Subject: New outdoor wall light, 10,000 a year

Hello,

We sell exterior lighting to house builders and need a hard-wired light for porches and garage fronts. It should read as a tall cone shade hanging from a hooked gooseneck arm, matt black, with the rim cut on a slant, lowest away from the wall. We expect to sell 10,000 a year.

Keep it within 450 mm high, 230 mm wide and 260 mm out from the wall. It must cover a wall opening of up to 110 mm. Outlet boxes have #8-32 ears at 70 or 89 mm centres and are often set crooked; the light must still hang upright. One person on a ladder fits it, so leave at least 150 mm of free lead for splicing.

It takes one A19 bulb (E26 cap, 60 x 110 mm) of up to 100 W at 120 V, changed by hand from below. The bulb must stay at least 20 mm from the shade and be hidden when seen from the side at rim level.

It lives in rain, sun and frost, and must pass UL 1598 for wet locations. We want ten years without rust coming through. It must take a 40 m/s gust from any side, a 50 N tug down on the shade and a 50 N push up on the bulb without lasting damage.

Without the bulb but with its mounting parts it should weigh no more than 0.65 kg, so that the packed light stays in the 1 kg parcel band. Our target is a factory cost of 30 US dollars.

The factory is a general metal lighting works. It handles sheet, tube, bar and wire, joins and finishes them, and has local suppliers for castings, forgings, extrusions, plastics, rubber, glass and electrical parts.

Regards,
Purchasing, exterior lighting

# The design

## What the loads come to

A 40 m/s gust has a pressure of 0.5 × 1.2 × 40² = 960 Pa. On about 0.025 m² of shade, with a drag coefficient of 0.85, that is 20 N. I apply it 140 mm below the shade's top. The tug and the bulb push are 50 N each, on the shade's axis.

The bulb sets the shade's depth, and the slanted rim must hide it at its highest point, next to the wall.

## A shade that looks hung but cannot swing

The shade, holder, bracket and bulb weigh about 3 N, so a 20 N gust would throw a freely hung shade against the wall. The hook and loop therefore stay as a real link, and a short horizontal tube steadies the shade from behind. That tube also carries the wires, so none has to cross the link.

| Choice | Options | Decision |
|---|---|---|
| Shade support | hook alone; rigid hollow hook; hook plus cross tube | Hook plus tube. The hook alone swings; a hollow hook needs over 4 mm of bore for two 2 mm leads and becomes thick |
| Arm on plate | one fixing; two | Two. A gust turns the arm with 20 × 85 = 1.7 N m, which one fixing holds only by friction and washer teeth |
| Shade metal | steel 0.8; aluminium 0.91 | Aluminium. Over about 73,000 mm², steel weighs 0.46 kg, over two thirds of the allowance; aluminium weighs 0.18 kg |
| Shade forming | press-drawn; rolled and seamed; spun | Spun. A deep cone needs several draw dies, and a seam needs welding and dressing; both add cost |
| Shade grip | top only; top and cone | Both, because the flat top stays soft after spinning |

## The arm and its two standoffs

The gooseneck is 11.1 × 0.8 mm steel tube, bent at 46 mm radius, about four diameters. The half circle puts the shade's axis 92 mm in front of the upright and 123 mm from the wall. Two standoffs, 54 mm apart, hold it to the backplate. A 50 N tug pulls the upper one with 50 × 104 / 54 = 96 N.

The cross tube has a 2.2 mm wall. When a hand pushes the bulb up, the loop goes slack and this tube carries all 50 N. Its weakest section is where the standoff's 8.1 mm socket thins it: 50 × 86.4 / 97 mm³ = 45 MPa, against 235 MPa yield.

If the hook took the whole tug, the plain gooseneck would see 50 × 92 / 62 mm³ = 74 MPa. At the upper standoff both its walls are drilled, and the brazed spigot has to restore the section. Without it, the 11 mm³ left would see 50 × 92 / 11 = 420 MPa, far above yield. What the hollow spigot carries must be worked out, and the tube thickened there if it is too little. That joint then needs a proof load.

The hook is 3.8 mm wire on a 10 mm radius. Bending is 50 × 10 / 5.4 mm³ = 93 MPa, before a curvature factor of about 1.2.

## Holding thin aluminium in wind

Inside the shade sits a bracket. Its tower reaches the flat top, and its deck seats in the cone 39 to 41 mm down. The gust loads the deck with 20 × 140 / 40 = 70 N and the top with the difference, 50 N, so the thin wall at the side hole carries no clamping load.

One M4 screw draws the collar, shade top and bracket together. A cone-point M5 screw locks the bracket in a dimple of the cross tube. The gust twists this joint with 20 × 112 = 2.2 N m, or 400 N at the tube's surface; 2 N m on the screw gives about 2 / (0.2 × 0.005) = 2,000 N of thrust.

## Bulb, heat and water

The shade is 227 mm tall with an 18° half angle. The bulb's glass clears it by 33 mm and ends 11 mm above the rim's highest edge. Another 50 mm of depth would hide it no better at rim level and add 0.08 kg, which the mass limit does not allow. Near the lamp the parts are porcelain, metal, silicone, PPS and glass-fibre sleeving, with leads rated for 200 °C.

The collar has a blind thread and a flat seal under it. A grommet closes the side hole, and sealant closes the standoff holes and the wire exit. A flat on the deck drains the shade's back wall; holes in the arm's end plug and the backplate's rim drain those.

## Crooked outlet boxes

A slotted aluminium disc screws to the box and carries two studs, which are set level by turning it. In steel it would weigh 0.05 kg more. The studs stand 48 mm apart, inside the ears' 70 mm circle. On that circle they would block the slots, and 70 mm ears less than 17° off level could not be corrected. Two pairs of stud holes lie at right angles, and each slot spans 96°, so the two ranges together cover 192° of the 180° needed.

## Pieces and what their processes ask

| Piece | Material | Process and its demands |
|---|---|---|
| Shade | aluminium 3003, H14 as spun | spun from annealed sheet, drilled, rim milled; needs a cone that leaves the mandrel |
| Backplate | aluminium 5052-H32, 1.52 | drawn, then pierced; rounded corner |
| Gooseneck | steel S235 | draw-bent, then drilled; holes clear of the bend |
| Cross tube | steel S235 | sawn, coped, drilled; wall thick enough for socket and dimple |
| Standoffs, hook fitting, collar | steel S235 | turned; 0.1 mm gap across the brazed spigots |
| Hook, loop | steel S235 wire | bent; straight where they are joined |
| Bracket | aluminium A380 | die cast without slides, drilled and tapped; draft, and 2 mm walls but for the boss |
| Crossbar | aluminium 5052-H32, 1.52 | stamped; drawn necks for threads |
| End plug | steel DC01 | stamped |
| Top seal | silicone | die cut |

At 10,000 a year a die for the bracket pays, since one casting replaces a welded group with a socket, deck and two posts. Made metal parts seen from outside get black polyester powder (white inside the shade), over zinc phosphate on steel, with threads and earth points masked.

Bought parts are the porcelain E26 holder, leads, sleeve, cord grip, grommet, terminals, connectors, studs, nuts, screws, washers and sealant.

## Order of assembly

1. Braze the standoffs, cross tube, plug, fitting and hook to the gooseneck. Weld the loop to the collar. Coat.
2. Bed the standoffs in sealant and nut the arm to the backplate, with the earth terminal under the lower nut.
3. Fit the grommet and bracket to the shade and slide them onto the cross tube.
4. Lead the loop over the hook and drop the collar, with its seal, into the shade top. Drive the top screw, then the set screw, from below.
5. Draw the leads through the arm, screw in the holder and seal the wire exit.
6. On site, fit the crossbar and studs, splice, and push the light on. Sealing washers, cap nuts and the bulb follow.

## Check against the brief

- **Size:** met, at 344 high, 173 wide and 216 mm out.
- **Wall opening:** met; the plate is 124 mm across.
- **Box ears:** both spacings met. **Upright on crooked boxes:** met; ears at 70 and at 89 mm work at any angle.
- **Free leads:** met, at about 170 mm or more. **One person on a ladder:** not shown; nothing in the model holds the light during splicing, so a hanging strap must be added.
- **Bulb:** met; the glass is 33 mm clear, which lets a hand in from below, and hidden, and the cap, inside the holder, is over 27 mm clear. Heat at 100 W is to be tested.
- **Mass:** not shown yet; the estimate leaves little to spare below 0.65 kg. Without bulb but with the mounting parts, the parts, leads and powder come to 0.61 + 0.01 + 0.02 = 0.64 kg. Scatter in the sheet alone could use up the last 0.01 kg, so the light must be weighed before release, with the hanging strap and any thickening of the arm, which the estimate leaves out.
- **Tug and bulb push:** to be tested once the drilled gooseneck joint is worked out, above all at that joint, the backplate and the crossbar, for its threads and its stiffness in aluminium.
- **Gust:** to be tested. If the deck misses its seat by the usual scatter, a strong gust may set the soft top by about 0.1°. That is lasting damage, so deck and cone need tolerances that keep them touching.
- **UL 1598 and ten years without rust:** to be tested. The grommet is squeezed unevenly, by an estimated 14 to 30%, because the tube crosses a sloping wall.
- **Cost:** not costed; the 30 dollar target needs suppliers' prices and our own process times. Spinning, the single casting and stock electrical parts serve it.

Two risks remain in making it. The bracket is thick under its socket and may be porous there, and the top and holder screws sit deep in the shade, with little room for an automatic driver. Before release, the die caster has to core out the thick part or prove it sound, and the driving has to be tried.

design.py (build123d, millimetres) builds the pieces and their assembly, and ends with product, the parts list, where each made piece names the folder of its shop programs. Its other words: bodies: what moves as one, the first standing still; joins: how the copies of a body hold; cables: drawn only; order: each copy with the way it comes from, and how far; show: about six seconds of the product at work; stands: false if it is held, hung or bolted down; mounted: what a wall, door or bench holds; in_place: wound, tied or threaded where it sits; carries: the load of its use; yearly: how many are made in a year; spec: the ratings, loads, sizes and flows of such a product.

FILE: design.py
"""Outdoor wall sconce: a slant-cut cone shade hung from a hooked gooseneck. The wall is the plane x = 0."""
from math import cos, radians, sin, tan

from build123d import *


HEIGHT, WIDTH, PROJECTION = 344, 173, 216
GAP = 0.1  # brazing gap, across a spigot
EDGE = 0.3  # broken edges
LAMP_THREAD, LAMP_PITCH, LAMP_HOLE = 10, 1, 10.5  # lamp nipple thread M10 x 1 and its clearance hole, ISO 273 fine
STEM_L, STEM_CHAMFER, RUN_OUT = 10, 0.7, 1.5  # the thread runs out without a groove, and the plain neck lies in the hole
WIRE_WAY, LEAD_IN = 6.4, 0.25  # the upper standoff's bore, countersunk at both ends
SEAL_T, SEAL_SQUEEZED = 1, 0.8  # flat seals, free and fitted
TOOTHED_D, TOOTHED_T, WASHER_BORE = 18, 0.9, 10.5
TERMINAL_T, BARREL_D, BARREL_L, SMALL_EYE, LARGE_EYE = 0.8, 3.6, 8, 8, 17  # ring terminals
SMALL_TOOTHED_T, SMALL_BORE = 0.5, 4.3
PITCH = {3: 0.5, 4: 0.7, 5: 0.8}  # metric coarse threads
DRILL_POINT = 0.3  # of the drill's diameter

# Backplate and wall fixing
PLATE_D, PLATE_H, PLATE_Z = 124, 19, 172
PLATE_T, WEEP_D, WEEP_AT = 1.52, 3.2, 4  # sheet, and the drain hole at the bottom of the rim
PLATE_R = 1.5
STUD_SPAN, STANDOFF_SPAN = 48, 54
STUD_D, STUD_PITCH, STUD_L, STUD_HOLE, STUD_PROUD = 4.17, 25.4 / 32, 31.75, 4.7, 5.8  # #8-32, as in the outlet box's ears
LOCK_FLATS, LOCK_H = 7.94, 2.8  # small-pattern #8-32 nut
CAP_D, CAP_H, DOME_D, CAP_L = 7.6, 4, 6, 9.5
BAR_D, BAR_HOLE, BAR_T, NECK_H = 102, 26, 1.52, 1.5  # crossbar, and the drawn necks for its threads
BOX_SLOTS = ((70, 0, 96), (89, 90, 96))  # outlet box screws #8-32 at 70 and 89 centres; each pair of slots' middle angle and arc
STUD_ANGLES = (45, 135)  # two pairs of stud holes, so that the studs come level however the box is turned
SLOT_W, BOX_SCREW_L, GROUND_ANGLE, GROUND_R = 4.6, 12.7, 90, 35

# Arm
TUBE_D, BEND_R, FOOT_L = 11.112, 46, 7.5
TUBE_WALL, CROSS_WALL = 0.8, 2.2
CROSS_END = 5.5  # the cross tube runs on into the shade, and ends so far from its axis
SOCKET_D = 9.6  # the gooseneck's ends are drilled round and to size after bending
STANDOFF_D, STANDOFF_L = 12.7, 6.5
PIN_D, UPPER_PIN, LOWER_PIN, FITTING_PIN = 8, 15, 4, 5  # brazed spigots
COPE_TIP = 1.5  # the cope's feather ends are cut back so far from the gooseneck's axis
PLUG_T, DRAIN_D = 1.52, 3
RING_D, RING_H, RING_R, RING_SLOPE, FITTING_L = 15, 2.4, 0.7, 20, 19
HOOK_WIRE, HOOK_R, HOOK_DROP = 3.8, 10, 3.7
HOOK_ROOT, HOOK_TIP = 40, 262  # degrees from the top of the hook
HOOK_PIN = 6
LOOP_WIRE, LOOP_H = 4, 20.5
LOOP_TOP_R, LOOP_TOP_ARC, LOOP_SIDE_R, LOOP_LEAN = 7.5, 48, 15, 20
COLLAR_D, COLLAR_H, NOTCH_H = 19.05, 8.3, 2.5
LAND_D = 12.5  # the collar bears on the shade with this land, which sets the top seal's squeeze
SPIGOT_D, SPIGOT_L, SPIGOT_HOLE = 8, 3, 8.3  # it centres the collar in shade and bracket
TOP_SCREW, TOP_SCREW_L, TOP_SCREW_HOLE, COLLAR_TAP, COLLAR_DRILL = 4, 10, 4.5, 7.7, 8.8
NOTCH_AT = 6.3  # centre of the notch's round end

# Shade
SHADE_H, TOP_D, CONE, SLANT = 227, 38, 18, 12
SHADE_T, SHADE_R = 0.91, 1  # sheet and inside radius
TOP_SEAL_D = 18.5
SIDE_HOLE, GROMMET_D, GROMMET_BORE, GROMMET_LIP = 15, 19, 10.5, 1.5  # where the cross tube enters

# Bracket; depths are from the shade's top
BRACKET_T, BRACKET_R, DRAFT, DECK_AT, DECK_FLAT = 2, 1, 1.5, 39, 29.5
TOWER_L, TOWER_W, TOWER_X, TOWER_R, SCREW_SEAT = 18, 11, 2.5, 2.5, 6  # the tower's inside, at its mouth
BOSS_L, BOSS_W, BOSS_TOP, BOSS_R, BOSS_X, BOSS_BORE = 20, 17.5, 20, 7.5, -12.5, 11.3  # the socket for the cross tube
SET_SCREW, SET_SCREW_L, SET_SCREW_TIP, SET_SCREW_X = 5, 10, 1, -14  # cone point
DIMPLE_D, DIMPLE_DEPTH = 3, 0.5  # its seat in the cross tube, against twist and pull
POST_D, POST_H, POST_TAP, POST_DRILL = 6.7, 11, 8.8, 9.8  # they stand in the groove of the holder's base

# Lampholder and leads
LEAD_D, SLEEVE_D, SLEEVE_BORE, SLEEVE_OVER, SEALANT_L = 2, 5.2, 4.5, 2, 6
COIL_R, COIL_X, COIL_STEP = 17, -15, 3  # the leads are left about 178 long for splicing, and lie coiled in the outlet box
GRIP_L, GRIP_W, GRIP_H, GRIP_GAP = 8, 8.5, 11, 1.5  # cord grip, screwed down
GROOVE_W, GROOVE_H = 8.5, 1
HOLDER_D, HOLDER_L, HOLDER_BASE_D, HOLDER_BASE_L, HOLDER_SKIRT = 43, 47, 35, 20, 8
HOLDER_SPAN, HOLDER_SCREW, SCREW_HOLE, HOLDER_FLOOR = 18, 3, 3.4, 13  # the porcelain holder's two M3 fixing holes
CONTACT_AT, TERMINAL_AT, TERMINAL_DEPTH = 17.5, 12.5, 5
E26_D, E26_PITCH, E26_TIP, E26_L, BULB_D, BULB_L = 26, 3.629, 6, 27, 60, 110  # E26 cap, A19 bulb

TUBE_BORE = TUBE_D - 2 * TUBE_WALL
UPRIGHT_X = PLATE_H + STANDOFF_L + TUBE_D / 2
AXIS_X = UPRIGHT_X + 2 * BEND_R
UPPER_Z, LOWER_Z = PLATE_Z + STANDOFF_SPAN / 2, PLATE_Z - STANDOFF_SPAN / 2
FOOT_Z = LOWER_Z - FOOT_L
LOOP_Z = SHADE_H + COLLAR_H + LOOP_H
HOOK_Z = LOOP_Z - LOOP_WIRE / 2 + HOOK_R - HOOK_WIRE / 2
FITTING_Z = HOOK_Z + HOOK_DROP + FITTING_L
BEND_Z = HEIGHT - TUBE_D / 2 - BEND_R
LEG_L, DROP_L = BEND_Z - FOOT_Z, BEND_Z - FITTING_Z
CROSS_DROP = SHADE_H - UPPER_Z
CROSS_L = 2 * BEND_R - CROSS_END
DIMPLE_AT = (2 * BEND_R + SET_SCREW_X, 0, -TUBE_D / 2)
DECK_END = DECK_AT + BRACKET_T
HOLDER_Z = SHADE_H - DECK_END - POST_H + GROOVE_H
LOOP_SIDE_ARC = 90 - LOOP_TOP_ARC + LOOP_LEAN
LOOP_FALL = LOOP_TOP_R + (LOOP_SIDE_R - LOOP_TOP_R) * cos(radians(LOOP_TOP_ARC)) + LOOP_SIDE_R * sin(radians(LOOP_LEAN))
LOOP_LEG = (LOOP_H + NOTCH_H - LOOP_FALL - LOOP_WIRE / 2 * sin(radians(LOOP_LEAN))) / cos(radians(LOOP_LEAN))
HOOK_START = Vector(sin(radians(HOOK_ROOT)), 0, cos(radians(HOOK_ROOT))) * HOOK_R
HOOK_WAY = Vector(cos(radians(HOOK_ROOT)), 0, -sin(radians(HOOK_ROOT)))
PLATE_HOLES = [(s * STANDOFF_SPAN / 2, 0, LAMP_HOLE) for s in (-1, 1)] + [(0, s * STUD_SPAN / 2, STUD_HOLE) for s in (-1, 1)]
SOCKETS = [((0, 0, 0), PLUG_T + 1), ((2 * BEND_R, 0, LEG_L - DROP_L), FITTING_PIN + 1)]
BAR_NECKS = [(r * cos(radians(a)), r * sin(radians(a)))
             for r, a in (*((STUD_SPAN / 2, a + turn) for turn in (0, 180) for a in STUD_ANGLES), (GROUND_R, GROUND_ANGLE))]
UP = (Align.CENTER, Align.CENTER, Align.MIN)
DOWN = (Align.CENTER, Align.CENTER, Align.MAX)


def cone_r(depth):
    """The shade's outside radius, so far below its top."""
    return TOP_D / 2 + depth * tan(radians(CONE))


CROSS_SOCKET = UPPER_PIN - TUBE_D / 2 + 1
WALL_ACROSS = SHADE_T / cos(radians(CONE))
SIDE_PLANE = Plane((WALL_ACROSS / 2 - cone_r(CROSS_DROP), 0, CROSS_DROP), z_dir=(-cos(radians(CONE)), 0, -sin(radians(CONE))))
RIM_PLANE = Plane((cone_r(SHADE_H), 0, SHADE_H), z_dir=(-sin(radians(SLANT)), 0, cos(radians(SLANT))))


def turned(profile):
    """A solid of revolution about z, from (radius, z) corners."""
    with BuildPart() as p:
        with BuildSketch(Plane.XZ):
            Polygon(*profile, align=None)
        revolve(axis=Axis.Z)
    return p.part


def ring(outside, bore, height):
    with BuildPart() as p:
        Cylinder(outside / 2, height, align=UP)
        Hole(bore / 2)
    return p.part


def drilled(d, depth):
    """What a drill takes out, from z = 0 up, with its point."""
    return turned([(0, 0), (d / 2, 0), (d / 2, depth), (0, depth + DRILL_POINT * d)])


def cone(top, bottom, inset):
    """The shade's cone between two depths, its wall set in by inset."""
    across = inset / cos(radians(CONE))
    return solid([(cone_r(depth) - across, depth) for depth in (top, bottom)])


def standoff_profile(pin):
    r, stem, top = STANDOFF_D / 2, LAMP_THREAD / 2, STANDOFF_L + pin
    return [(stem - STEM_CHAMFER, -STEM_L), (stem, STEM_CHAMFER - STEM_L), (stem, 0), (r, 0), (r, STANDOFF_L - EDGE), (r - EDGE, STANDOFF_L),
            (PIN_D / 2, STANDOFF_L), (PIN_D / 2, top - EDGE), (PIN_D / 2 - EDGE, top)]


def collar_profile():
    r, spigot = COLLAR_D / 2, SPIGOT_D / 2
    return [(spigot - EDGE, -SPIGOT_L), (spigot, EDGE - SPIGOT_L), (spigot, 0), (LAND_D / 2, 0), (LAND_D / 2, SEAL_SQUEEZED), (r, SEAL_SQUEEZED),
            (r, COLLAR_H - EDGE), (r - EDGE, COLLAR_H)]


def fitting_profile():
    """The corners below the raised ring's round edge, three points on that edge, and the corners above it."""
    r, pin, slope = TUBE_D / 2, (SOCKET_D - GAP) / 2, radians(RING_SLOPE)
    flank, half = RING_D / 2 - RING_R * (1 - sin(slope)), RING_R * cos(slope)
    return ([(r - EDGE, -FITTING_L), (r, EDGE - FITTING_L), (r, -RING_H)],
            [(flank, -RING_H / 2 - half), (RING_D / 2, -RING_H / 2), (flank, half - RING_H / 2)],
            [(r, 0), (pin, 0), (pin, FITTING_PIN - EDGE), (pin - EDGE, FITTING_PIN)])


def solid(profile):
    return turned([(0, profile[0][1]), *profile, (0, profile[-1][1])])


def make_backplate():
    with BuildPart() as p:
        Cylinder(PLATE_D / 2, PLATE_H, align=UP)
        fillet(p.edges().sort_by(Axis.Z)[-1], PLATE_R + PLATE_T)
        offset(amount=-PLATE_T, openings=p.faces().sort_by(Axis.Z)[0])
        for x, y, d in PLATE_HOLES:
            with Locations((x, y, PLATE_H)):
                Hole(d / 2)
        with Locations(Plane((PLATE_D / 2, 0, WEEP_AT), z_dir=(1, 0, 0))):
            Hole(WEEP_D / 2, 2 * PLATE_T)
    return p.part


def make_crossbar():
    """The studs' necks lie inside the circle of the inner slots, which so run on past them."""
    with BuildPart() as p:
        with BuildSketch():
            Circle(BAR_D / 2)
            Circle(BAR_HOLE / 2, mode=Mode.SUBTRACT)
            for span, angle, arc in BOX_SLOTS:
                for side in (0, 180):
                    SlotArc(CenterArc((0, 0), span / 2, angle + side - arc / 2, arc), SLOT_W, mode=Mode.SUBTRACT)
        extrude(amount=BAR_T)
        with Locations(*BAR_NECKS):
            Cylinder((STUD_D + BAR_T) / 2, BAR_T + NECK_H, align=UP)
            Hole(STUD_D / 2)
    return p.part


def make_gooseneck():
    with BuildPart() as p:
        with BuildLine(Plane.XZ):
            Line((0, 0), (0, LEG_L))
            CenterArc((BEND_R, LEG_L), BEND_R, 180, -180)
            Line((2 * BEND_R, LEG_L), (2 * BEND_R, LEG_L - DROP_L))
        with BuildSketch():
            Circle(TUBE_D / 2)
            Circle(TUBE_BORE / 2, mode=Mode.SUBTRACT)
        sweep()
        for at, depth in SOCKETS:
            with Locations(at):
                Cylinder(SOCKET_D / 2, depth, align=UP, mode=Mode.SUBTRACT)
        # The upper standoff passes through both walls, the lower through the back wall
        for z, start in ((FOOT_L + STANDOFF_SPAN, TUBE_D), (FOOT_L, 0)):
            with BuildSketch(Plane.YZ.offset(start)):
                with Locations((0, z)):
                    Circle((PIN_D + GAP) / 2)
            extrude(amount=-start - TUBE_D, mode=Mode.SUBTRACT)
    return p.part


def make_upper_standoff():
    with BuildPart() as p:
        add(solid(standoff_profile(UPPER_PIN)))
        Hole(WIRE_WAY / 2)
        chamfer(p.edges().filter_by(GeomType.CIRCLE).group_by(SortBy.RADIUS)[0], LEAD_IN)
    return p.part


def make_lower_standoff():
    return solid(standoff_profile(LOWER_PIN))


def make_cross_tube():
    """Along x from the gooseneck's axis, to which it is coped."""
    with BuildPart() as p:
        with BuildSketch(Plane.YZ.offset(COPE_TIP)):
            Circle(TUBE_D / 2)
            Circle(TUBE_D / 2 - CROSS_WALL, mode=Mode.SUBTRACT)
        extrude(amount=CROSS_L - COPE_TIP)
        chamfer(p.faces().sort_by(Axis.X)[-1].edges(), EDGE)
        Cylinder(TUBE_D / 2 + GAP / 10, 2 * TUBE_D, mode=Mode.SUBTRACT)
        with Locations(Plane.YZ):  # the standoff's socket
            add(drilled(PIN_D + GAP, CROSS_SOCKET), mode=Mode.SUBTRACT)
        with Locations(DIMPLE_AT):
            add(drilled(DIMPLE_D, DIMPLE_DEPTH), mode=Mode.SUBTRACT)
    return p.part


def make_end_plug():
    return ring(SOCKET_D - GAP, DRAIN_D, PLUG_T)


def make_hook_fitting():
    below, edge, above = fitting_profile()
    with BuildPart() as p:
        with BuildSketch(Plane.XZ):
            with BuildLine():
                Polyline(edge[-1], *above, (0, FITTING_PIN), (0, -FITTING_L), *below, edge[0])
                ThreePointArc(*edge)
            make_face()
        revolve(axis=Axis.Z)
        with BuildSketch(Plane(HOOK_START - HOOK_WAY * HOOK_PIN - Vector(0, 0, FITTING_L + HOOK_DROP), z_dir=HOOK_WAY)):
            Circle((HOOK_WIRE + GAP) / 2)
        extrude(amount=2 * HOOK_PIN, mode=Mode.SUBTRACT)
    return p.part


def make_hook():
    with BuildPart() as p:
        root = HOOK_START - HOOK_WAY * HOOK_PIN
        with BuildLine(Plane.XZ):
            Line((root.X, root.Z), (HOOK_START.X, HOOK_START.Z))
            CenterArc((0, 0), HOOK_R, 90 - HOOK_ROOT, HOOK_ROOT - HOOK_TIP)
        with BuildSketch(Plane(root, z_dir=HOOK_WAY)):
            Circle(HOOK_WIRE / 2)
        sweep()
    return p.part


def loop_path():
    """The centre line of the open oval link, in the plane XZ, with its crown at the origin."""
    with BuildLine(Plane.XZ) as path:
        crown = CenterArc((0, -LOOP_TOP_R), LOOP_TOP_R, 90 + LOOP_TOP_ARC, -2 * LOOP_TOP_ARC)
        side = JernArc(crown @ 1, crown % 1, LOOP_SIDE_R, -LOOP_SIDE_ARC)
        leg = Line(side @ 1, side @ 1 + (side % 1) * LOOP_LEG)
        mirror([side, leg], Plane.YZ)
    return path.wire()


def make_loop():
    with BuildPart() as p:
        path = loop_path()
        with BuildSketch(Plane(path @ 0, z_dir=path % 0)):
            Circle(LOOP_WIRE / 2)
        sweep(path=path)
    return p.part


def make_collar():
    with BuildPart() as p:
        add(solid(collar_profile()))
        with BuildSketch(Plane.XY.offset(COLLAR_H)):
            with PolarLocations(0, 2):
                SlotCenterPoint((COLLAR_D / 2, 0), (NOTCH_AT, 0), LOOP_WIRE + GAP)
        extrude(amount=-NOTCH_H, mode=Mode.SUBTRACT)
        with Locations((0, 0, -SPIGOT_L)):  # a blind thread, so that no water gets in here
            Cylinder(TOP_SCREW / 2, COLLAR_TAP, align=UP, mode=Mode.SUBTRACT)
            add(drilled(TOP_SCREW - PITCH[TOP_SCREW], COLLAR_DRILL), mode=Mode.SUBTRACT)
    return p.part


def make_shade():
    """As spun: the top's outer face on z = 0, the mouth up."""
    with BuildPart() as p:
        spun = SHADE_H + 2
        Cone(cone_r(0), cone_r(spun), spun, align=UP)
        fillet(p.edges().sort_by(Axis.Z)[0], SHADE_R + SHADE_T)
        offset(amount=-SHADE_T, openings=p.faces().sort_by(Axis.Z)[-1])
        split(bisect_by=RIM_PLANE, keep=Keep.BOTTOM)
        Hole(SPIGOT_HOLE / 2, SHADE_T)
        with Locations(SIDE_PLANE):
            Hole(SIDE_HOLE / 2, SIDE_HOLE / 2)
    return p.part


def make_top_seal():
    return ring(TOP_SEAL_D, LAND_D, SEAL_T)


def tower_room():
    """The hollow of the bracket's tower: the way for the top screw, the cord grip and the leads."""
    with BuildPart() as p:
        with BuildSketch(Plane.XY.offset(DECK_END)), Locations((TOWER_X, 0)):
            RectangleRounded(TOWER_L, TOWER_W, TOWER_R)
        extrude(amount=SCREW_SEAT - DECK_END, taper=DRAFT)
        fillet(p.edges().group_by(Axis.Z)[0], BRACKET_R / 2)
    return p.part


def bracket_casting():
    """Lying as the shade does. The deck's edge seats in the cone all round, and the tower reaches up to the shade's top."""
    with BuildPart() as p:
        with BuildSketch(Plane.XY.offset(DECK_END)), Locations((BOSS_X, 0)):
            Rectangle(BOSS_L, BOSS_W)
        extrude(amount=BOSS_TOP - DECK_END, taper=DRAFT)
        fillet(p.edges().filter_by(Axis.X).group_by(Axis.Z)[0], BOSS_R)
        with BuildSketch(Plane.XY.offset(DECK_END)), Locations((TOWER_X, 0)):
            RectangleRounded(TOWER_L + 2 * BRACKET_T, TOWER_W + 2 * BRACKET_T, TOWER_R + BRACKET_T)
        extrude(amount=SHADE_T - DECK_END, taper=DRAFT / 2)
        add(cone(DECK_AT, DECK_END, SHADE_T))
        fillet(p.faces().filter_by(Plane.XY).group_by(Axis.Z)[-2][0].inner_wires()[0].edges(), BRACKET_R)
        add(tower_room(), mode=Mode.SUBTRACT)
        with BuildSketch(Plane.XY.offset(DECK_END)), GridLocations(0, HOLDER_SPAN, 1, 2):
            Circle(POST_D / 2)
        extrude(amount=POST_H, taper=DRAFT)
        with Locations(Plane.XY.offset(SHADE_T) * Rot(180, 0, 0)):
            CounterBoreHole(TOP_SCREW_HOLE / 2, SPIGOT_HOLE / 2, SPIGOT_L - SHADE_T / 2, SCREW_SEAT)
        split(bisect_by=Plane.YZ.offset(-DECK_FLAT))  # this flat takes the gate, and lets water down the shade's back wall
    return p.part


def make_bracket():
    with BuildPart() as p:
        add(bracket_casting())
        with Locations(Pos(-CROSS_END - BOSS_L, 0, CROSS_DROP) * Rot(0, 90, 0)):
            add(drilled(BOSS_BORE, BOSS_L), mode=Mode.SUBTRACT)
        with Locations((SET_SCREW_X, 0, DECK_END)):
            Cylinder(SET_SCREW / 2, DECK_END - CROSS_DROP, align=DOWN, mode=Mode.SUBTRACT)
        with Locations((0, 0, DECK_END + POST_H)), GridLocations(0, HOLDER_SPAN, 1, 2):
            Hole(HOLDER_SCREW / 2, POST_TAP)
            Hole((HOLDER_SCREW - PITCH[HOLDER_SCREW]) / 2, POST_DRILL)
    return p.part


# Bought parts

def make_cap_nut():
    with BuildPart() as p:
        Cylinder(CAP_D / 2, CAP_H, align=UP)
        chamfer(p.edges().filter_by(GeomType.CIRCLE), EDGE)
        Cylinder(DOME_D / 2, CAP_L, align=UP)
        fillet(p.edges().sort_by(Axis.Z)[-1], DOME_D / 2 - EDGE)
        Hole(STUD_D / 2, CAP_L - DOME_D / 2)
    return p.part


def make_screw(d, length, head_d, head_h):
    with BuildPart() as p:
        Cylinder(head_d / 2, head_h, align=UP)
        fillet(p.edges().sort_by(Axis.Z)[-1], head_h / 2)
        Cylinder(d / 2, length, align=DOWN)
        with PolarLocations(0, 2, angular_range=180), Locations((0, 0, head_h)):
            Box(d, d / 5, head_h, mode=Mode.SUBTRACT)
    return p.part


def make_nut(d, flats, height):
    with BuildPart() as p:
        with BuildSketch():
            RegularPolygon(flats / 2, 6, major_radius=False)
            Circle(d / 2, mode=Mode.SUBTRACT)
        extrude(amount=height)
    return p.part


def make_stud():
    with BuildPart() as p:
        Cylinder(STUD_D / 2, STUD_L, align=DOWN)
        chamfer(p.edges().filter_by(GeomType.CIRCLE), EDGE)
    return p.part


def make_set_screw():
    with BuildPart() as p:
        Cylinder(SET_SCREW / 2, SET_SCREW_L, align=DOWN)
        chamfer(p.edges().sort_by(Axis.Z)[0], (SET_SCREW - SET_SCREW_TIP) / 2)
        with BuildSketch():
            RegularPolygon(SET_SCREW / 4, 6, major_radius=False)
        extrude(amount=-3, mode=Mode.SUBTRACT)
    return p.part


def make_grommet():
    """As it sits: bent to the cone, its bore in line with the cross tube, which stretches it."""
    with BuildPart() as p:
        with Locations(SIDE_PLANE):
            Cylinder(GROMMET_D / 2, GROMMET_D)
        add(cone(0, 2 * CROSS_DROP, -GROMMET_LIP), mode=Mode.INTERSECT)
        add([cone(0, 2 * CROSS_DROP, SHADE_T + GROMMET_LIP), make_shade()], mode=Mode.SUBTRACT)
        with Locations(Pos(0, 0, CROSS_DROP) * Rot(0, 90, 0)):
            Hole(GROMMET_BORE / 2, TOP_D)
    return p.part


def make_toothed_washer(outside, bore, thickness):
    with BuildPart() as p:
        add(ring(outside, bore, thickness))
        with PolarLocations(outside / 2, 8):
            Box(outside / 5, outside / 8, thickness, align=UP, mode=Mode.SUBTRACT)
    return p.part

def make_terminal(outside, bore):
    """A ring terminal with its crimp barrel along +x."""
    with BuildPart() as p:
        Cylinder(outside / 2, TERMINAL_T, align=UP)
        Box(outside / 2 + BARREL_L, BARREL_D, TERMINAL_T, align=(Align.MIN, Align.CENTER, Align.MIN))
        with Locations((outside / 2 + BARREL_L, 0, 0)):
            Box(BARREL_L / 2, BARREL_D, BARREL_D, align=(Align.MAX, Align.CENTER, Align.MIN))
        Hole(bore / 2)
    return p.part


def make_cord_grip():
    """The leads run along x; its screw, from below, has pressed them flat."""
    with BuildPart() as p:
        with Locations((0, 0, GRIP_W / 2)):
            Box(GRIP_L, GRIP_W, GRIP_H, align=(Align.MIN, Align.CENTER, Align.MAX))
        fillet(p.edges().filter_by(Axis.X), GRIP_W / 3)
        with Locations((0, 0, LEAD_D / 2)):
            Box(2 * GRIP_L, SLEEVE_BORE, SLEEVE_BORE, align=DOWN, mode=Mode.SUBTRACT)
        with Locations(Pos(GRIP_L / 2, 0, LEAD_D / 2 - GRIP_GAP - GRIP_L) * Rot(180, 0, 0)):
            add(make_screw(SLEEVE_BORE + EDGE, GRIP_L, GRIP_L - 1, 2))
    return p.part


def make_connector():
    return turned([(0, 9), (2, 9), (3.5, 0), (4.5, 0), (3, 17), (0, 17)])


def make_lampholder():
    """Its base on z = 0, its mouth up."""
    with BuildPart() as p:
        r, base, shell, mouth = HOLDER_D / 2, HOLDER_BASE_D / 2, E26_D / 2, HOLDER_L - HOLDER_SKIRT
        add(turned([(0, 0), (base, 0), (base, HOLDER_BASE_L), (r, HOLDER_BASE_L), (r, HOLDER_L), (base, HOLDER_L), (base, mouth),
                    (shell, mouth), (shell, HOLDER_FLOOR), (3.5, HOLDER_FLOOR), (3.5, CONTACT_AT), (0, CONTACT_AT)]))
        Box(GROOVE_W, HOLDER_D, GROOVE_H, align=UP, mode=Mode.SUBTRACT)
        with GridLocations(0, HOLDER_SPAN, 1, 2):
            Hole(SCREW_HOLE / 2, HOLDER_FLOOR)
        with GridLocations(2 * TERMINAL_AT, 0, 2, 1):
            Hole(1.5, TERMINAL_DEPTH)
    return p.part


def make_bulb():
    with BuildPart() as p:
        with BuildSketch(Plane.XZ):
            with BuildLine():
                Polyline((0, BULB_L), (0, 0), (4.5, 0), (E26_D / 2, E26_TIP), (E26_D / 2, E26_L))
                globe = CenterArc((0, BULB_L - BULB_D / 2), BULB_D / 2, -35, 125)
                TangentArc(globe @ 0, (E26_D / 2, E26_L), tangent=-(globe % 0))
            make_face()
        revolve(axis=Axis.Z)
    return p.part


INSIDE_X = PLATE_H - PLATE_T
SLEEVE_FROM, SLEEVE_TO = PLATE_H - STEM_L - SLEEVE_OVER, AXIS_X - CROSS_END
OUT, IN, HANG = Rot(0, 90, 0), Rot(0, -90, 0), Rot(180, 0, 0)
SHADE_PLACE = Pos(AXIS_X, 0, SHADE_H) * HANG
BAR_PLACE = Pos(BAR_T, 0, PLATE_Z) * IN * Rot(0, 0, 90 - STUD_ANGLES[0])
GROUND_PLACE = BAR_PLACE * Rot(0, 0, GROUND_ANGLE) * Pos(GROUND_R, 0, -SMALL_TOOTHED_T) * Rot(0, 180, 0)
ARM_EARTH_PLACE = Pos(INSIDE_X - TOOTHED_T, 0, LOWER_Z) * IN * Rot(0, 0, -60)
SPLICES = [(-6, y, PLATE_Z + 2) for y in (11, -11, 0)]  # pushed back into the box, mouth down

if __name__ == "__main__":
    studs = (-STUD_SPAN / 2, STUD_SPAN / 2)
    toothed, small_toothed = make_toothed_washer(TOOTHED_D, WASHER_BORE, TOOTHED_T), make_toothed_washer(SMALL_EYE, SMALL_BORE, SMALL_TOOTHED_T)
    nut = make_nut(LAMP_THREAD, 16, 5)
    assembly = Compound(children=[
        Pos(0, 0, PLATE_Z) * OUT * make_backplate(),  # Backplate-1
        Pos(UPRIGHT_X, 0, FOOT_Z) * make_gooseneck(),  # Gooseneck-1
        Pos(PLATE_H, 0, UPPER_Z) * OUT * make_upper_standoff(),  # Upper standoff-1
        Pos(PLATE_H, 0, LOWER_Z) * OUT * make_lower_standoff(),  # Lower standoff-1
        Pos(UPRIGHT_X, 0, UPPER_Z) * make_cross_tube(),  # Cross tube-1
        Pos(UPRIGHT_X, 0, FOOT_Z) * make_end_plug(),  # End plug-1
        Pos(AXIS_X, 0, FITTING_Z) * make_hook_fitting(),  # Hook fitting-1
        Pos(AXIS_X, 0, HOOK_Z) * make_hook(),  # Hook-1
        Pos(AXIS_X, 0, LOOP_Z) * Rot(0, 0, 90) * make_loop(),  # Loop-1
        Pos(AXIS_X, 0, SHADE_H) * Rot(0, 0, 90) * make_collar(),  # Collar-1
        SHADE_PLACE * make_shade(),  # Shade-1
        Pos(AXIS_X, 0, SHADE_H) * make_top_seal(),  # Top seal-1
        SHADE_PLACE * make_grommet(),  # Grommet-1
        SHADE_PLACE * make_bracket(),  # Bracket-1
        SHADE_PLACE * Pos(0, 0, SCREW_SEAT + SMALL_TOOTHED_T) * make_screw(TOP_SCREW, TOP_SCREW_L, 8, 3.1),  # Top screw-1
        SHADE_PLACE * Pos(SET_SCREW_X, 0, CROSS_DROP + (TUBE_D - DIMPLE_D + SET_SCREW_TIP) / 2 + SET_SCREW_L) * make_set_screw(),  # Set screw-1
        *[Pos(INSIDE_X, 0, z) * IN * toothed for z in (UPPER_Z, LOWER_Z)],  # Toothed washer
        *[place * small_toothed for place in (SHADE_PLACE * Pos(0, 0, SCREW_SEAT), GROUND_PLACE * HANG)],  # Earth washer
        ARM_EARTH_PLACE * make_terminal(LARGE_EYE, WASHER_BORE),  # Arm earth terminal-1
        Pos(INSIDE_X - TOOTHED_T, 0, UPPER_Z) * IN * nut,  # Thin nut-1
        Pos(INSIDE_X - TOOTHED_T - TERMINAL_T, 0, LOWER_Z) * IN * nut,  # Thin nut-2
        Pos(SLEEVE_FROM, 0, UPPER_Z) * OUT * ring(SLEEVE_D, SLEEVE_BORE, SLEEVE_TO - SLEEVE_FROM),  # Wire sleeve-1
        Pos(PLATE_H - STEM_L, 0, UPPER_Z) * OUT * ring(WIRE_WAY, SLEEVE_D, SEALANT_L),  # Sealant-1
        Pos(SLEEVE_TO, 0, UPPER_Z) * make_cord_grip(),  # Cord grip-1
        GROUND_PLACE * make_terminal(SMALL_EYE, SMALL_BORE),  # Earth terminal-1
        GROUND_PLACE * Pos(0, 0, TERMINAL_T) * make_screw(STUD_D, BOX_SCREW_L / 2, 8.2, 2.9),  # Ground screw-1
        Pos(AXIS_X, 0, HOLDER_Z) * HANG * make_lampholder(),  # Lampholder-1
        *[Pos(AXIS_X, s * HOLDER_SPAN / 2, HOLDER_Z - HOLDER_FLOOR) * HANG * make_screw(HOLDER_SCREW, 20, 5.6, 2.4) for s in (-1, 1)],  # Holder screw
        Pos(AXIS_X, 0, HOLDER_Z - CONTACT_AT) * HANG * make_bulb(),  # Bulb-1
        BAR_PLACE * make_crossbar(),  # Crossbar-1
        *[Pos(BAR_T, 0, PLATE_Z + s * BOX_SLOTS[0][0] / 2) * OUT * make_screw(STUD_D, BOX_SCREW_L, 8.2, 2.9) for s in (-1, 1)],  # Box screw
        *[Pos(PLATE_H + STUD_PROUD, y, PLATE_Z) * OUT * make_stud() for y in studs],  # Mounting stud
        *[Pos(BAR_T, y, PLATE_Z) * OUT * make_nut(STUD_D, LOCK_FLATS, LOCK_H) for y in studs],  # Lock nut
        *[Pos(PLATE_H, y, PLATE_Z) * OUT * ring(CAP_D, STUD_D, SEAL_T) for y in studs],  # Sealing washer
        *[Pos(PLATE_H + SEAL_SQUEEZED, y, PLATE_Z) * OUT * make_cap_nut() for y in studs],  # Cap nut
        *[Pos(*at) * make_connector() for at in SPLICES],  # Wire connector
    ])

BLACK = "#2a2b2e paint"
PX, NX, PZ, NZ = [1, 0, 0], [-1, 0, 0], [0, 0, 1], [0, 0, -1]


def made(folder, material, finish=BLACK, **more):
    return {"folder": folder, "material": material, "finish": finish, **more}


def thread(male, d, pitch, start, end):
    """A thread between two points, or between two heights on the piece's z axis."""
    start, end = ([0, 0, v] if isinstance(v, (int, float)) else list(v) for v in (start, end))
    return {"male": male, "d": d, "pitch": pitch, "from": start, "to": end}


def put(copies, way, travel):
    return {"put": copies.split(", "), "from": way, "travel": travel}


def lead(finish, *points):
    """An 18 AWG lead, with silicone insulation for 200 C, through (point, direction) pairs."""
    return {"d": LEAD_D, "finish": finish, "through": [["frame", list(at), way] for at, way in points]}


def through_arm(side):
    """Up the bracket's tower, through cord grip and sleeve, then down between backplate and crossbar."""
    y = side * LEAD_D / 2
    return [((SLEEVE_TO + GRIP_L + 5, y, SHADE_H - DECK_END), PZ), *[((x, y, UPPER_Z), NX) for x in (SLEEVE_TO + GRIP_L, SLEEVE_FROM)],
            ((SLEEVE_FROM - 3, 2 * y, UPPER_Z - 6), NZ)]


def barrel(place, eye):
    """Where a lead leaves a ring terminal, and which way."""
    return (place * Pos(eye / 2 + BARREL_L, 0, BARREL_D / 2)).position, list(Plane(place).x_dir)


def splice(k):
    """Through the crossbar, once round in the box, and up from a drip loop into a wire connector, where the lead meets the house wire."""
    x, y, z = SPLICES[k]
    side, layer = -1 if y < 0 else 1, k * COIL_STEP
    coil = [((COIL_X - layer, side * u * COIL_R, PLATE_Z + v * COIL_R), [0, -side * v, u]) for u, v in ((1, 0), (0, 1), (-1, 0))]
    drip = (x - 2 * layer, y - side * COIL_R / 2, PLATE_Z - COIL_R), [0, side, 0]
    return [((BAR_T, y / 2, z - 8), NX), *coil, drip, ((x, y, z), PZ), ((x, y, z + 9), PZ)]


def number_8(name, male, start, end, finish="zinc steel", material="steel"):
    """A bought part with the #8-32 thread of outlet boxes."""
    return {"bought": name, "material": material, "finish": finish, "threads": [thread(male, STUD_D, STUD_PITCH, start, end)]}


STEM = [thread(True, LAMP_THREAD, LAMP_PITCH, -STEM_L, -RUN_OUT)]

product = {
    "name": "Outdoor wall sconce with cone shade",
    "yearly": 10000,
    "pieces": {
        "Backplate": made("backplate", "aluminium 5052-H32"),
        "Gooseneck": made("gooseneck", "mild steel S235"),
        "Upper standoff": made("upper_standoff", "mild steel S235", threads=STEM),
        "Lower standoff": made("lower_standoff", "mild steel S235", threads=STEM),
        "Cross tube": made("cross_tube", "mild steel S235"),
        "End plug": made("end_plug", "steel DC01"),
        "Hook fitting": made("hook_fitting", "mild steel S235"),
        "Hook": made("hook", "mild steel S235"),
        "Loop": made("loop", "mild steel S235"),
        "Collar": made("collar", "mild steel S235"),
        # spun from annealed 3003-O: the wall hardens to about H14, the flat top stays soft and lies clamped on the bracket
        "Shade": made("shade", "aluminium 3003-H14", inside="white paint"),  # white inside, as the reflector
        "Top seal": made("top_seal", "silicone", "black rubber"),
        "Bracket": made("bracket", "aluminium A380", "aluminium"),
        "Crossbar": made("crossbar", "aluminium 5052-H32", "aluminium",
                         threads=[thread(False, STUD_D, STUD_PITCH, (*at, 0), (*at, BAR_T + NECK_H)) for at in BAR_NECKS]),
        "Toothed washer": {"bought": "toothed lock washer DIN 6797 A 10.5", "material": "spring steel", "finish": "zinc steel"},
        "Earth washer": {"bought": "toothed lock washer DIN 6797 A 4.3", "material": "spring steel", "finish": "zinc steel"},
        "Thin nut": {"bought": "ISO4035 M10x1"},  # tightened to 5 N m; the hollow stem yields at 12
        "Top screw": {"bought": "ISO7045 M4x10"},  # 1.2 N m
        "Set screw": {"bought": "cone-point set screw ISO 4027 M5x10", "material": "steel", "finish": "zinc steel",  # 2 N m; in its bare seat it earths bracket and shade
                      "threads": [thread(True, SET_SCREW, PITCH[SET_SCREW], 0, (SET_SCREW - SET_SCREW_TIP) / 2 - SET_SCREW_L)]},
        "Grommet": {"bought": "silicone grommet, bore 10.5, for hole 15 in sheet 1", "material": "silicone", "finish": "black rubber"},
        "Wire sleeve": {"bought": "silicone-coated glass-fibre sleeving, bore 4.5", "material": "silicone", "finish": "white rubber"},  # a glass braid under the silicone
        "Sealant": {"bought": "neutral-cure silicone sealant", "material": "silicone", "finish": "white rubber"},
        # screwed onto both leads, which it squeezes by a quarter; a pull on them seats it on the cross tube's end
        "Cord grip": {"bought": "cord grip with clamping screw, PPS, 200 C", "material": "PPS-GF40", "finish": "brown plastic", "grams": 1},
        "Arm earth terminal": {"bought": "crimp ring terminal M10, 18 AWG", "material": "copper", "finish": "tin"},
        "Earth terminal": {"bought": "crimp ring terminal M4, 18 AWG", "material": "copper", "finish": "tin"},
        "Ground screw": number_8("green ground screw #8-32 x 1/4", True, 0, -BOX_SCREW_L / 2, "green paint"),
        "Lampholder": {"bought": "porcelain lampholder E26, 250 V 660 W", "material": "porcelain", "finish": "white plastic", "grams": 70,
                       "threads": [thread(False, E26_D, E26_PITCH, CONTACT_AT, HOLDER_L - HOLDER_SKIRT)]},
        "Holder screw": {"bought": "ISO7045 M3x20"},
        "Bulb": {"bought": "bulb A19 E26, 120 V 100 W", "material": "glass", "finish": "white glass", "grams": 30,  # the user supplies it
                 "threads": [thread(True, E26_D, E26_PITCH, E26_TIP, E26_L)]},
        "Box screw": {"bought": "outlet box screw #8-32 x 1/2", "material": "steel", "finish": "zinc steel"},
        "Mounting stud": number_8("threaded stud #8-32 x 1-1/4", True, 0, -STUD_L),
        "Lock nut": number_8("hex nut #8-32, small pattern", False, 0, LOCK_H),
        "Sealing washer": {"bought": "EPDM sealing washer #8", "material": "rubber EPDM", "finish": "black rubber"},
        "Cap nut": number_8("round cap nut #8-32, black", False, 0, CAP_L - DOME_D / 2, BLACK, "brass"),
        "Wire connector": {"bought": "twist-on wire connector, 300 V", "material": "PP", "finish": "orange plastic", "grams": 1},
    },
    "bodies": {"frame": []},
    "joins": [
        # silver brazed by torch, in a jig
        *[["Gooseneck-1", other, "solder"] for other in ("Upper standoff-1", "Lower standoff-1", "Cross tube-1", "End plug-1", "Hook fitting-1")],
        ["Upper standoff-1", "Cross tube-1", "solder"],
        ["Hook-1", "Hook fitting-1", "solder"],
        ["Loop-1", "Collar-1", "weld"],  # TIG
        ["Loop-1", "Hook-1", "linked"],
        # silicone sealant: both shoulders are bedded in it, it fills the holes round the stems, and it shuts the wire exit
        ["Upper standoff-1", "Backplate-1", "glue"], ["Lower standoff-1", "Backplate-1", "glue"],
        ["Sealant-1", "Upper standoff-1", "glue"], ["Sealant-1", "Wire sleeve-1", "glue"],
    ],
    "cables": [
        lead("black rubber", ((AXIS_X + TERMINAL_AT, 0, HOLDER_Z - TERMINAL_DEPTH), PZ), ((AXIS_X + TERMINAL_AT, 0, HOLDER_Z + 1), PZ),
             *through_arm(1), *splice(0)),  # live, to the centre contact
        lead("white rubber", ((AXIS_X - TERMINAL_AT, 0, HOLDER_Z - TERMINAL_DEPTH), PZ), ((AXIS_X - TERMINAL_AT, 0, HOLDER_Z + 1), PZ),
             ((AXIS_X, -1, HOLDER_Z + 5), PX), *through_arm(-1), *splice(1)),  # neutral, to the shell
        # earth: from the arm and the crossbar to one splice
        lead("green rubber", barrel(ARM_EARTH_PLACE, LARGE_EYE), *splice(2)),
        lead("green rubber", barrel(GROUND_PLACE, SMALL_EYE), *splice(2)),
    ],
    "order": [
        {"group": "arm", "steps": [
            {"put": ["Gooseneck-1"]}, put("Upper standoff-1, Lower standoff-1", NX, 30), put("Cross tube-1", PX, 20),
            put("End plug-1, Hook fitting-1", NZ, 15), put("Hook-1", list(HOOK_WAY), 20)]},
        {"group": "loop", "steps": [{"put": ["Collar-1"]}, put("Loop-1", PZ, 10), put("Top seal-1", NZ, 10)]},
        # the bracket stands on a post of the bench, and the shade is set over it
        {"group": "shade", "steps": [{"put": ["Shade-1"]}, put("Grommet-1", list(SIDE_PLANE.z_dir), 10), put("Bracket-1", NZ, SHADE_H)]},
        {"group": "light", "steps": [
            {"put": ["Backplate-1"]}, put("@arm", PX, 20), put("Toothed washer-1, Toothed washer-2", NX, 30), put("Arm earth terminal-1", NX, 30), put("Thin nut-1, Thin nut-2", NX, 30),
            # the shade slides onto the cross tube, the loop is led over the hook's tip, and all screws are driven straight up from the shade's mouth
            put("@shade", PX, 60), {"put": ["@loop"], "path": [[0, 0, SPIGOT_L + 0.5], [-6.8, 0, 6.8 - SPIGOT_L], [-10, 0, 0], [0, -40, 0]]},
            *[put(copy, NZ, SHADE_H) for copy in ("Earth washer-1", "Top screw-1", "Set screw-1")],
            # the holder comes with its leads; grip and sleeve go on them at the bench, and a pull wire draws them through the arm as the holder goes up
            {"put": ["Wire sleeve-1"], "in_place": "threaded"}, {"put": ["Cord grip-1"], "path": [[3, 0, 0], [0, 0, -SHADE_H]]},
            put("Lampholder-1", NZ, SHADE_H), put("Holder screw-1, Holder screw-2", NZ, SHADE_H), {"put": ["Sealant-1"], "in_place": "poured"}]},
        {"group": "crossbar", "steps": [
            {"put": ["Crossbar-1"]}, put("Mounting stud-1, Mounting stud-2", PX, 15), put("Lock nut-1, Lock nut-2", PX, 30),
            *[put(copy, PX, 15) for copy in ("Earth washer-2", "Earth terminal-1", "Ground screw-1")]]},
        {"put": ["@crossbar"]},
        put("Box screw-1, Box screw-2", PX, 25),
        # the leads are spliced while the light is held just off the wall, and pushed through the crossbar
        *[{"put": [f"Wire connector-{k + 1}"], "path": [[0, -y, -10], [40, 0, 0]]} for k, (_, y, _) in enumerate(SPLICES)],
        put("@light", PX, 40),
        put("Sealing washer-1, Sealing washer-2", PX, 15),
        put("Cap nut-1, Cap nut-2", PX, 15),
        put("Bulb-1", NZ, SHADE_H),
    ],
    "show": [{"light": False, "seconds": 1.5}, {"light": True, "seconds": 4.5}],
    "carries": [{"on": ["Collar-1"], "newtons": 23}],
    "stands": False,
    "mounted": ["Crossbar-1", "Box screw-1", "Box screw-2", "Backplate-1"],  # the cap nuts draw the backplate's rim onto the wall, where it is caulked but for the bottom
    "spec": {"size": [PROJECTION + BOX_SCREW_L - BAR_T, WIDTH, HEIGHT],  # the box screws reach into the wall
             "grams": 640 + 30,
             "volts": 120, "watts": 100,  # switch and fuse are the building's
             "loads": [{"on": "Lampholder-1", "newtons": 50, "way": PZ},  # a hand that fits the bulb
                       {"on": "Collar-1", "newtons": 50, "way": NZ},  # a tug on the shade
                       *[{"on": "Shade-1", "newtons": 20, "way": way, "at": [AXIS_X - way[0] * cone_r(140), -way[1] * cone_r(140), SHADE_H - 140]}
                         for way in ([0, 1, 0], NX)]],  # a gust of 40 m/s, or a knock
             "mates": [["Crossbar-1", "holes 70"], ["Crossbar-1", "holes 89"]]},
}
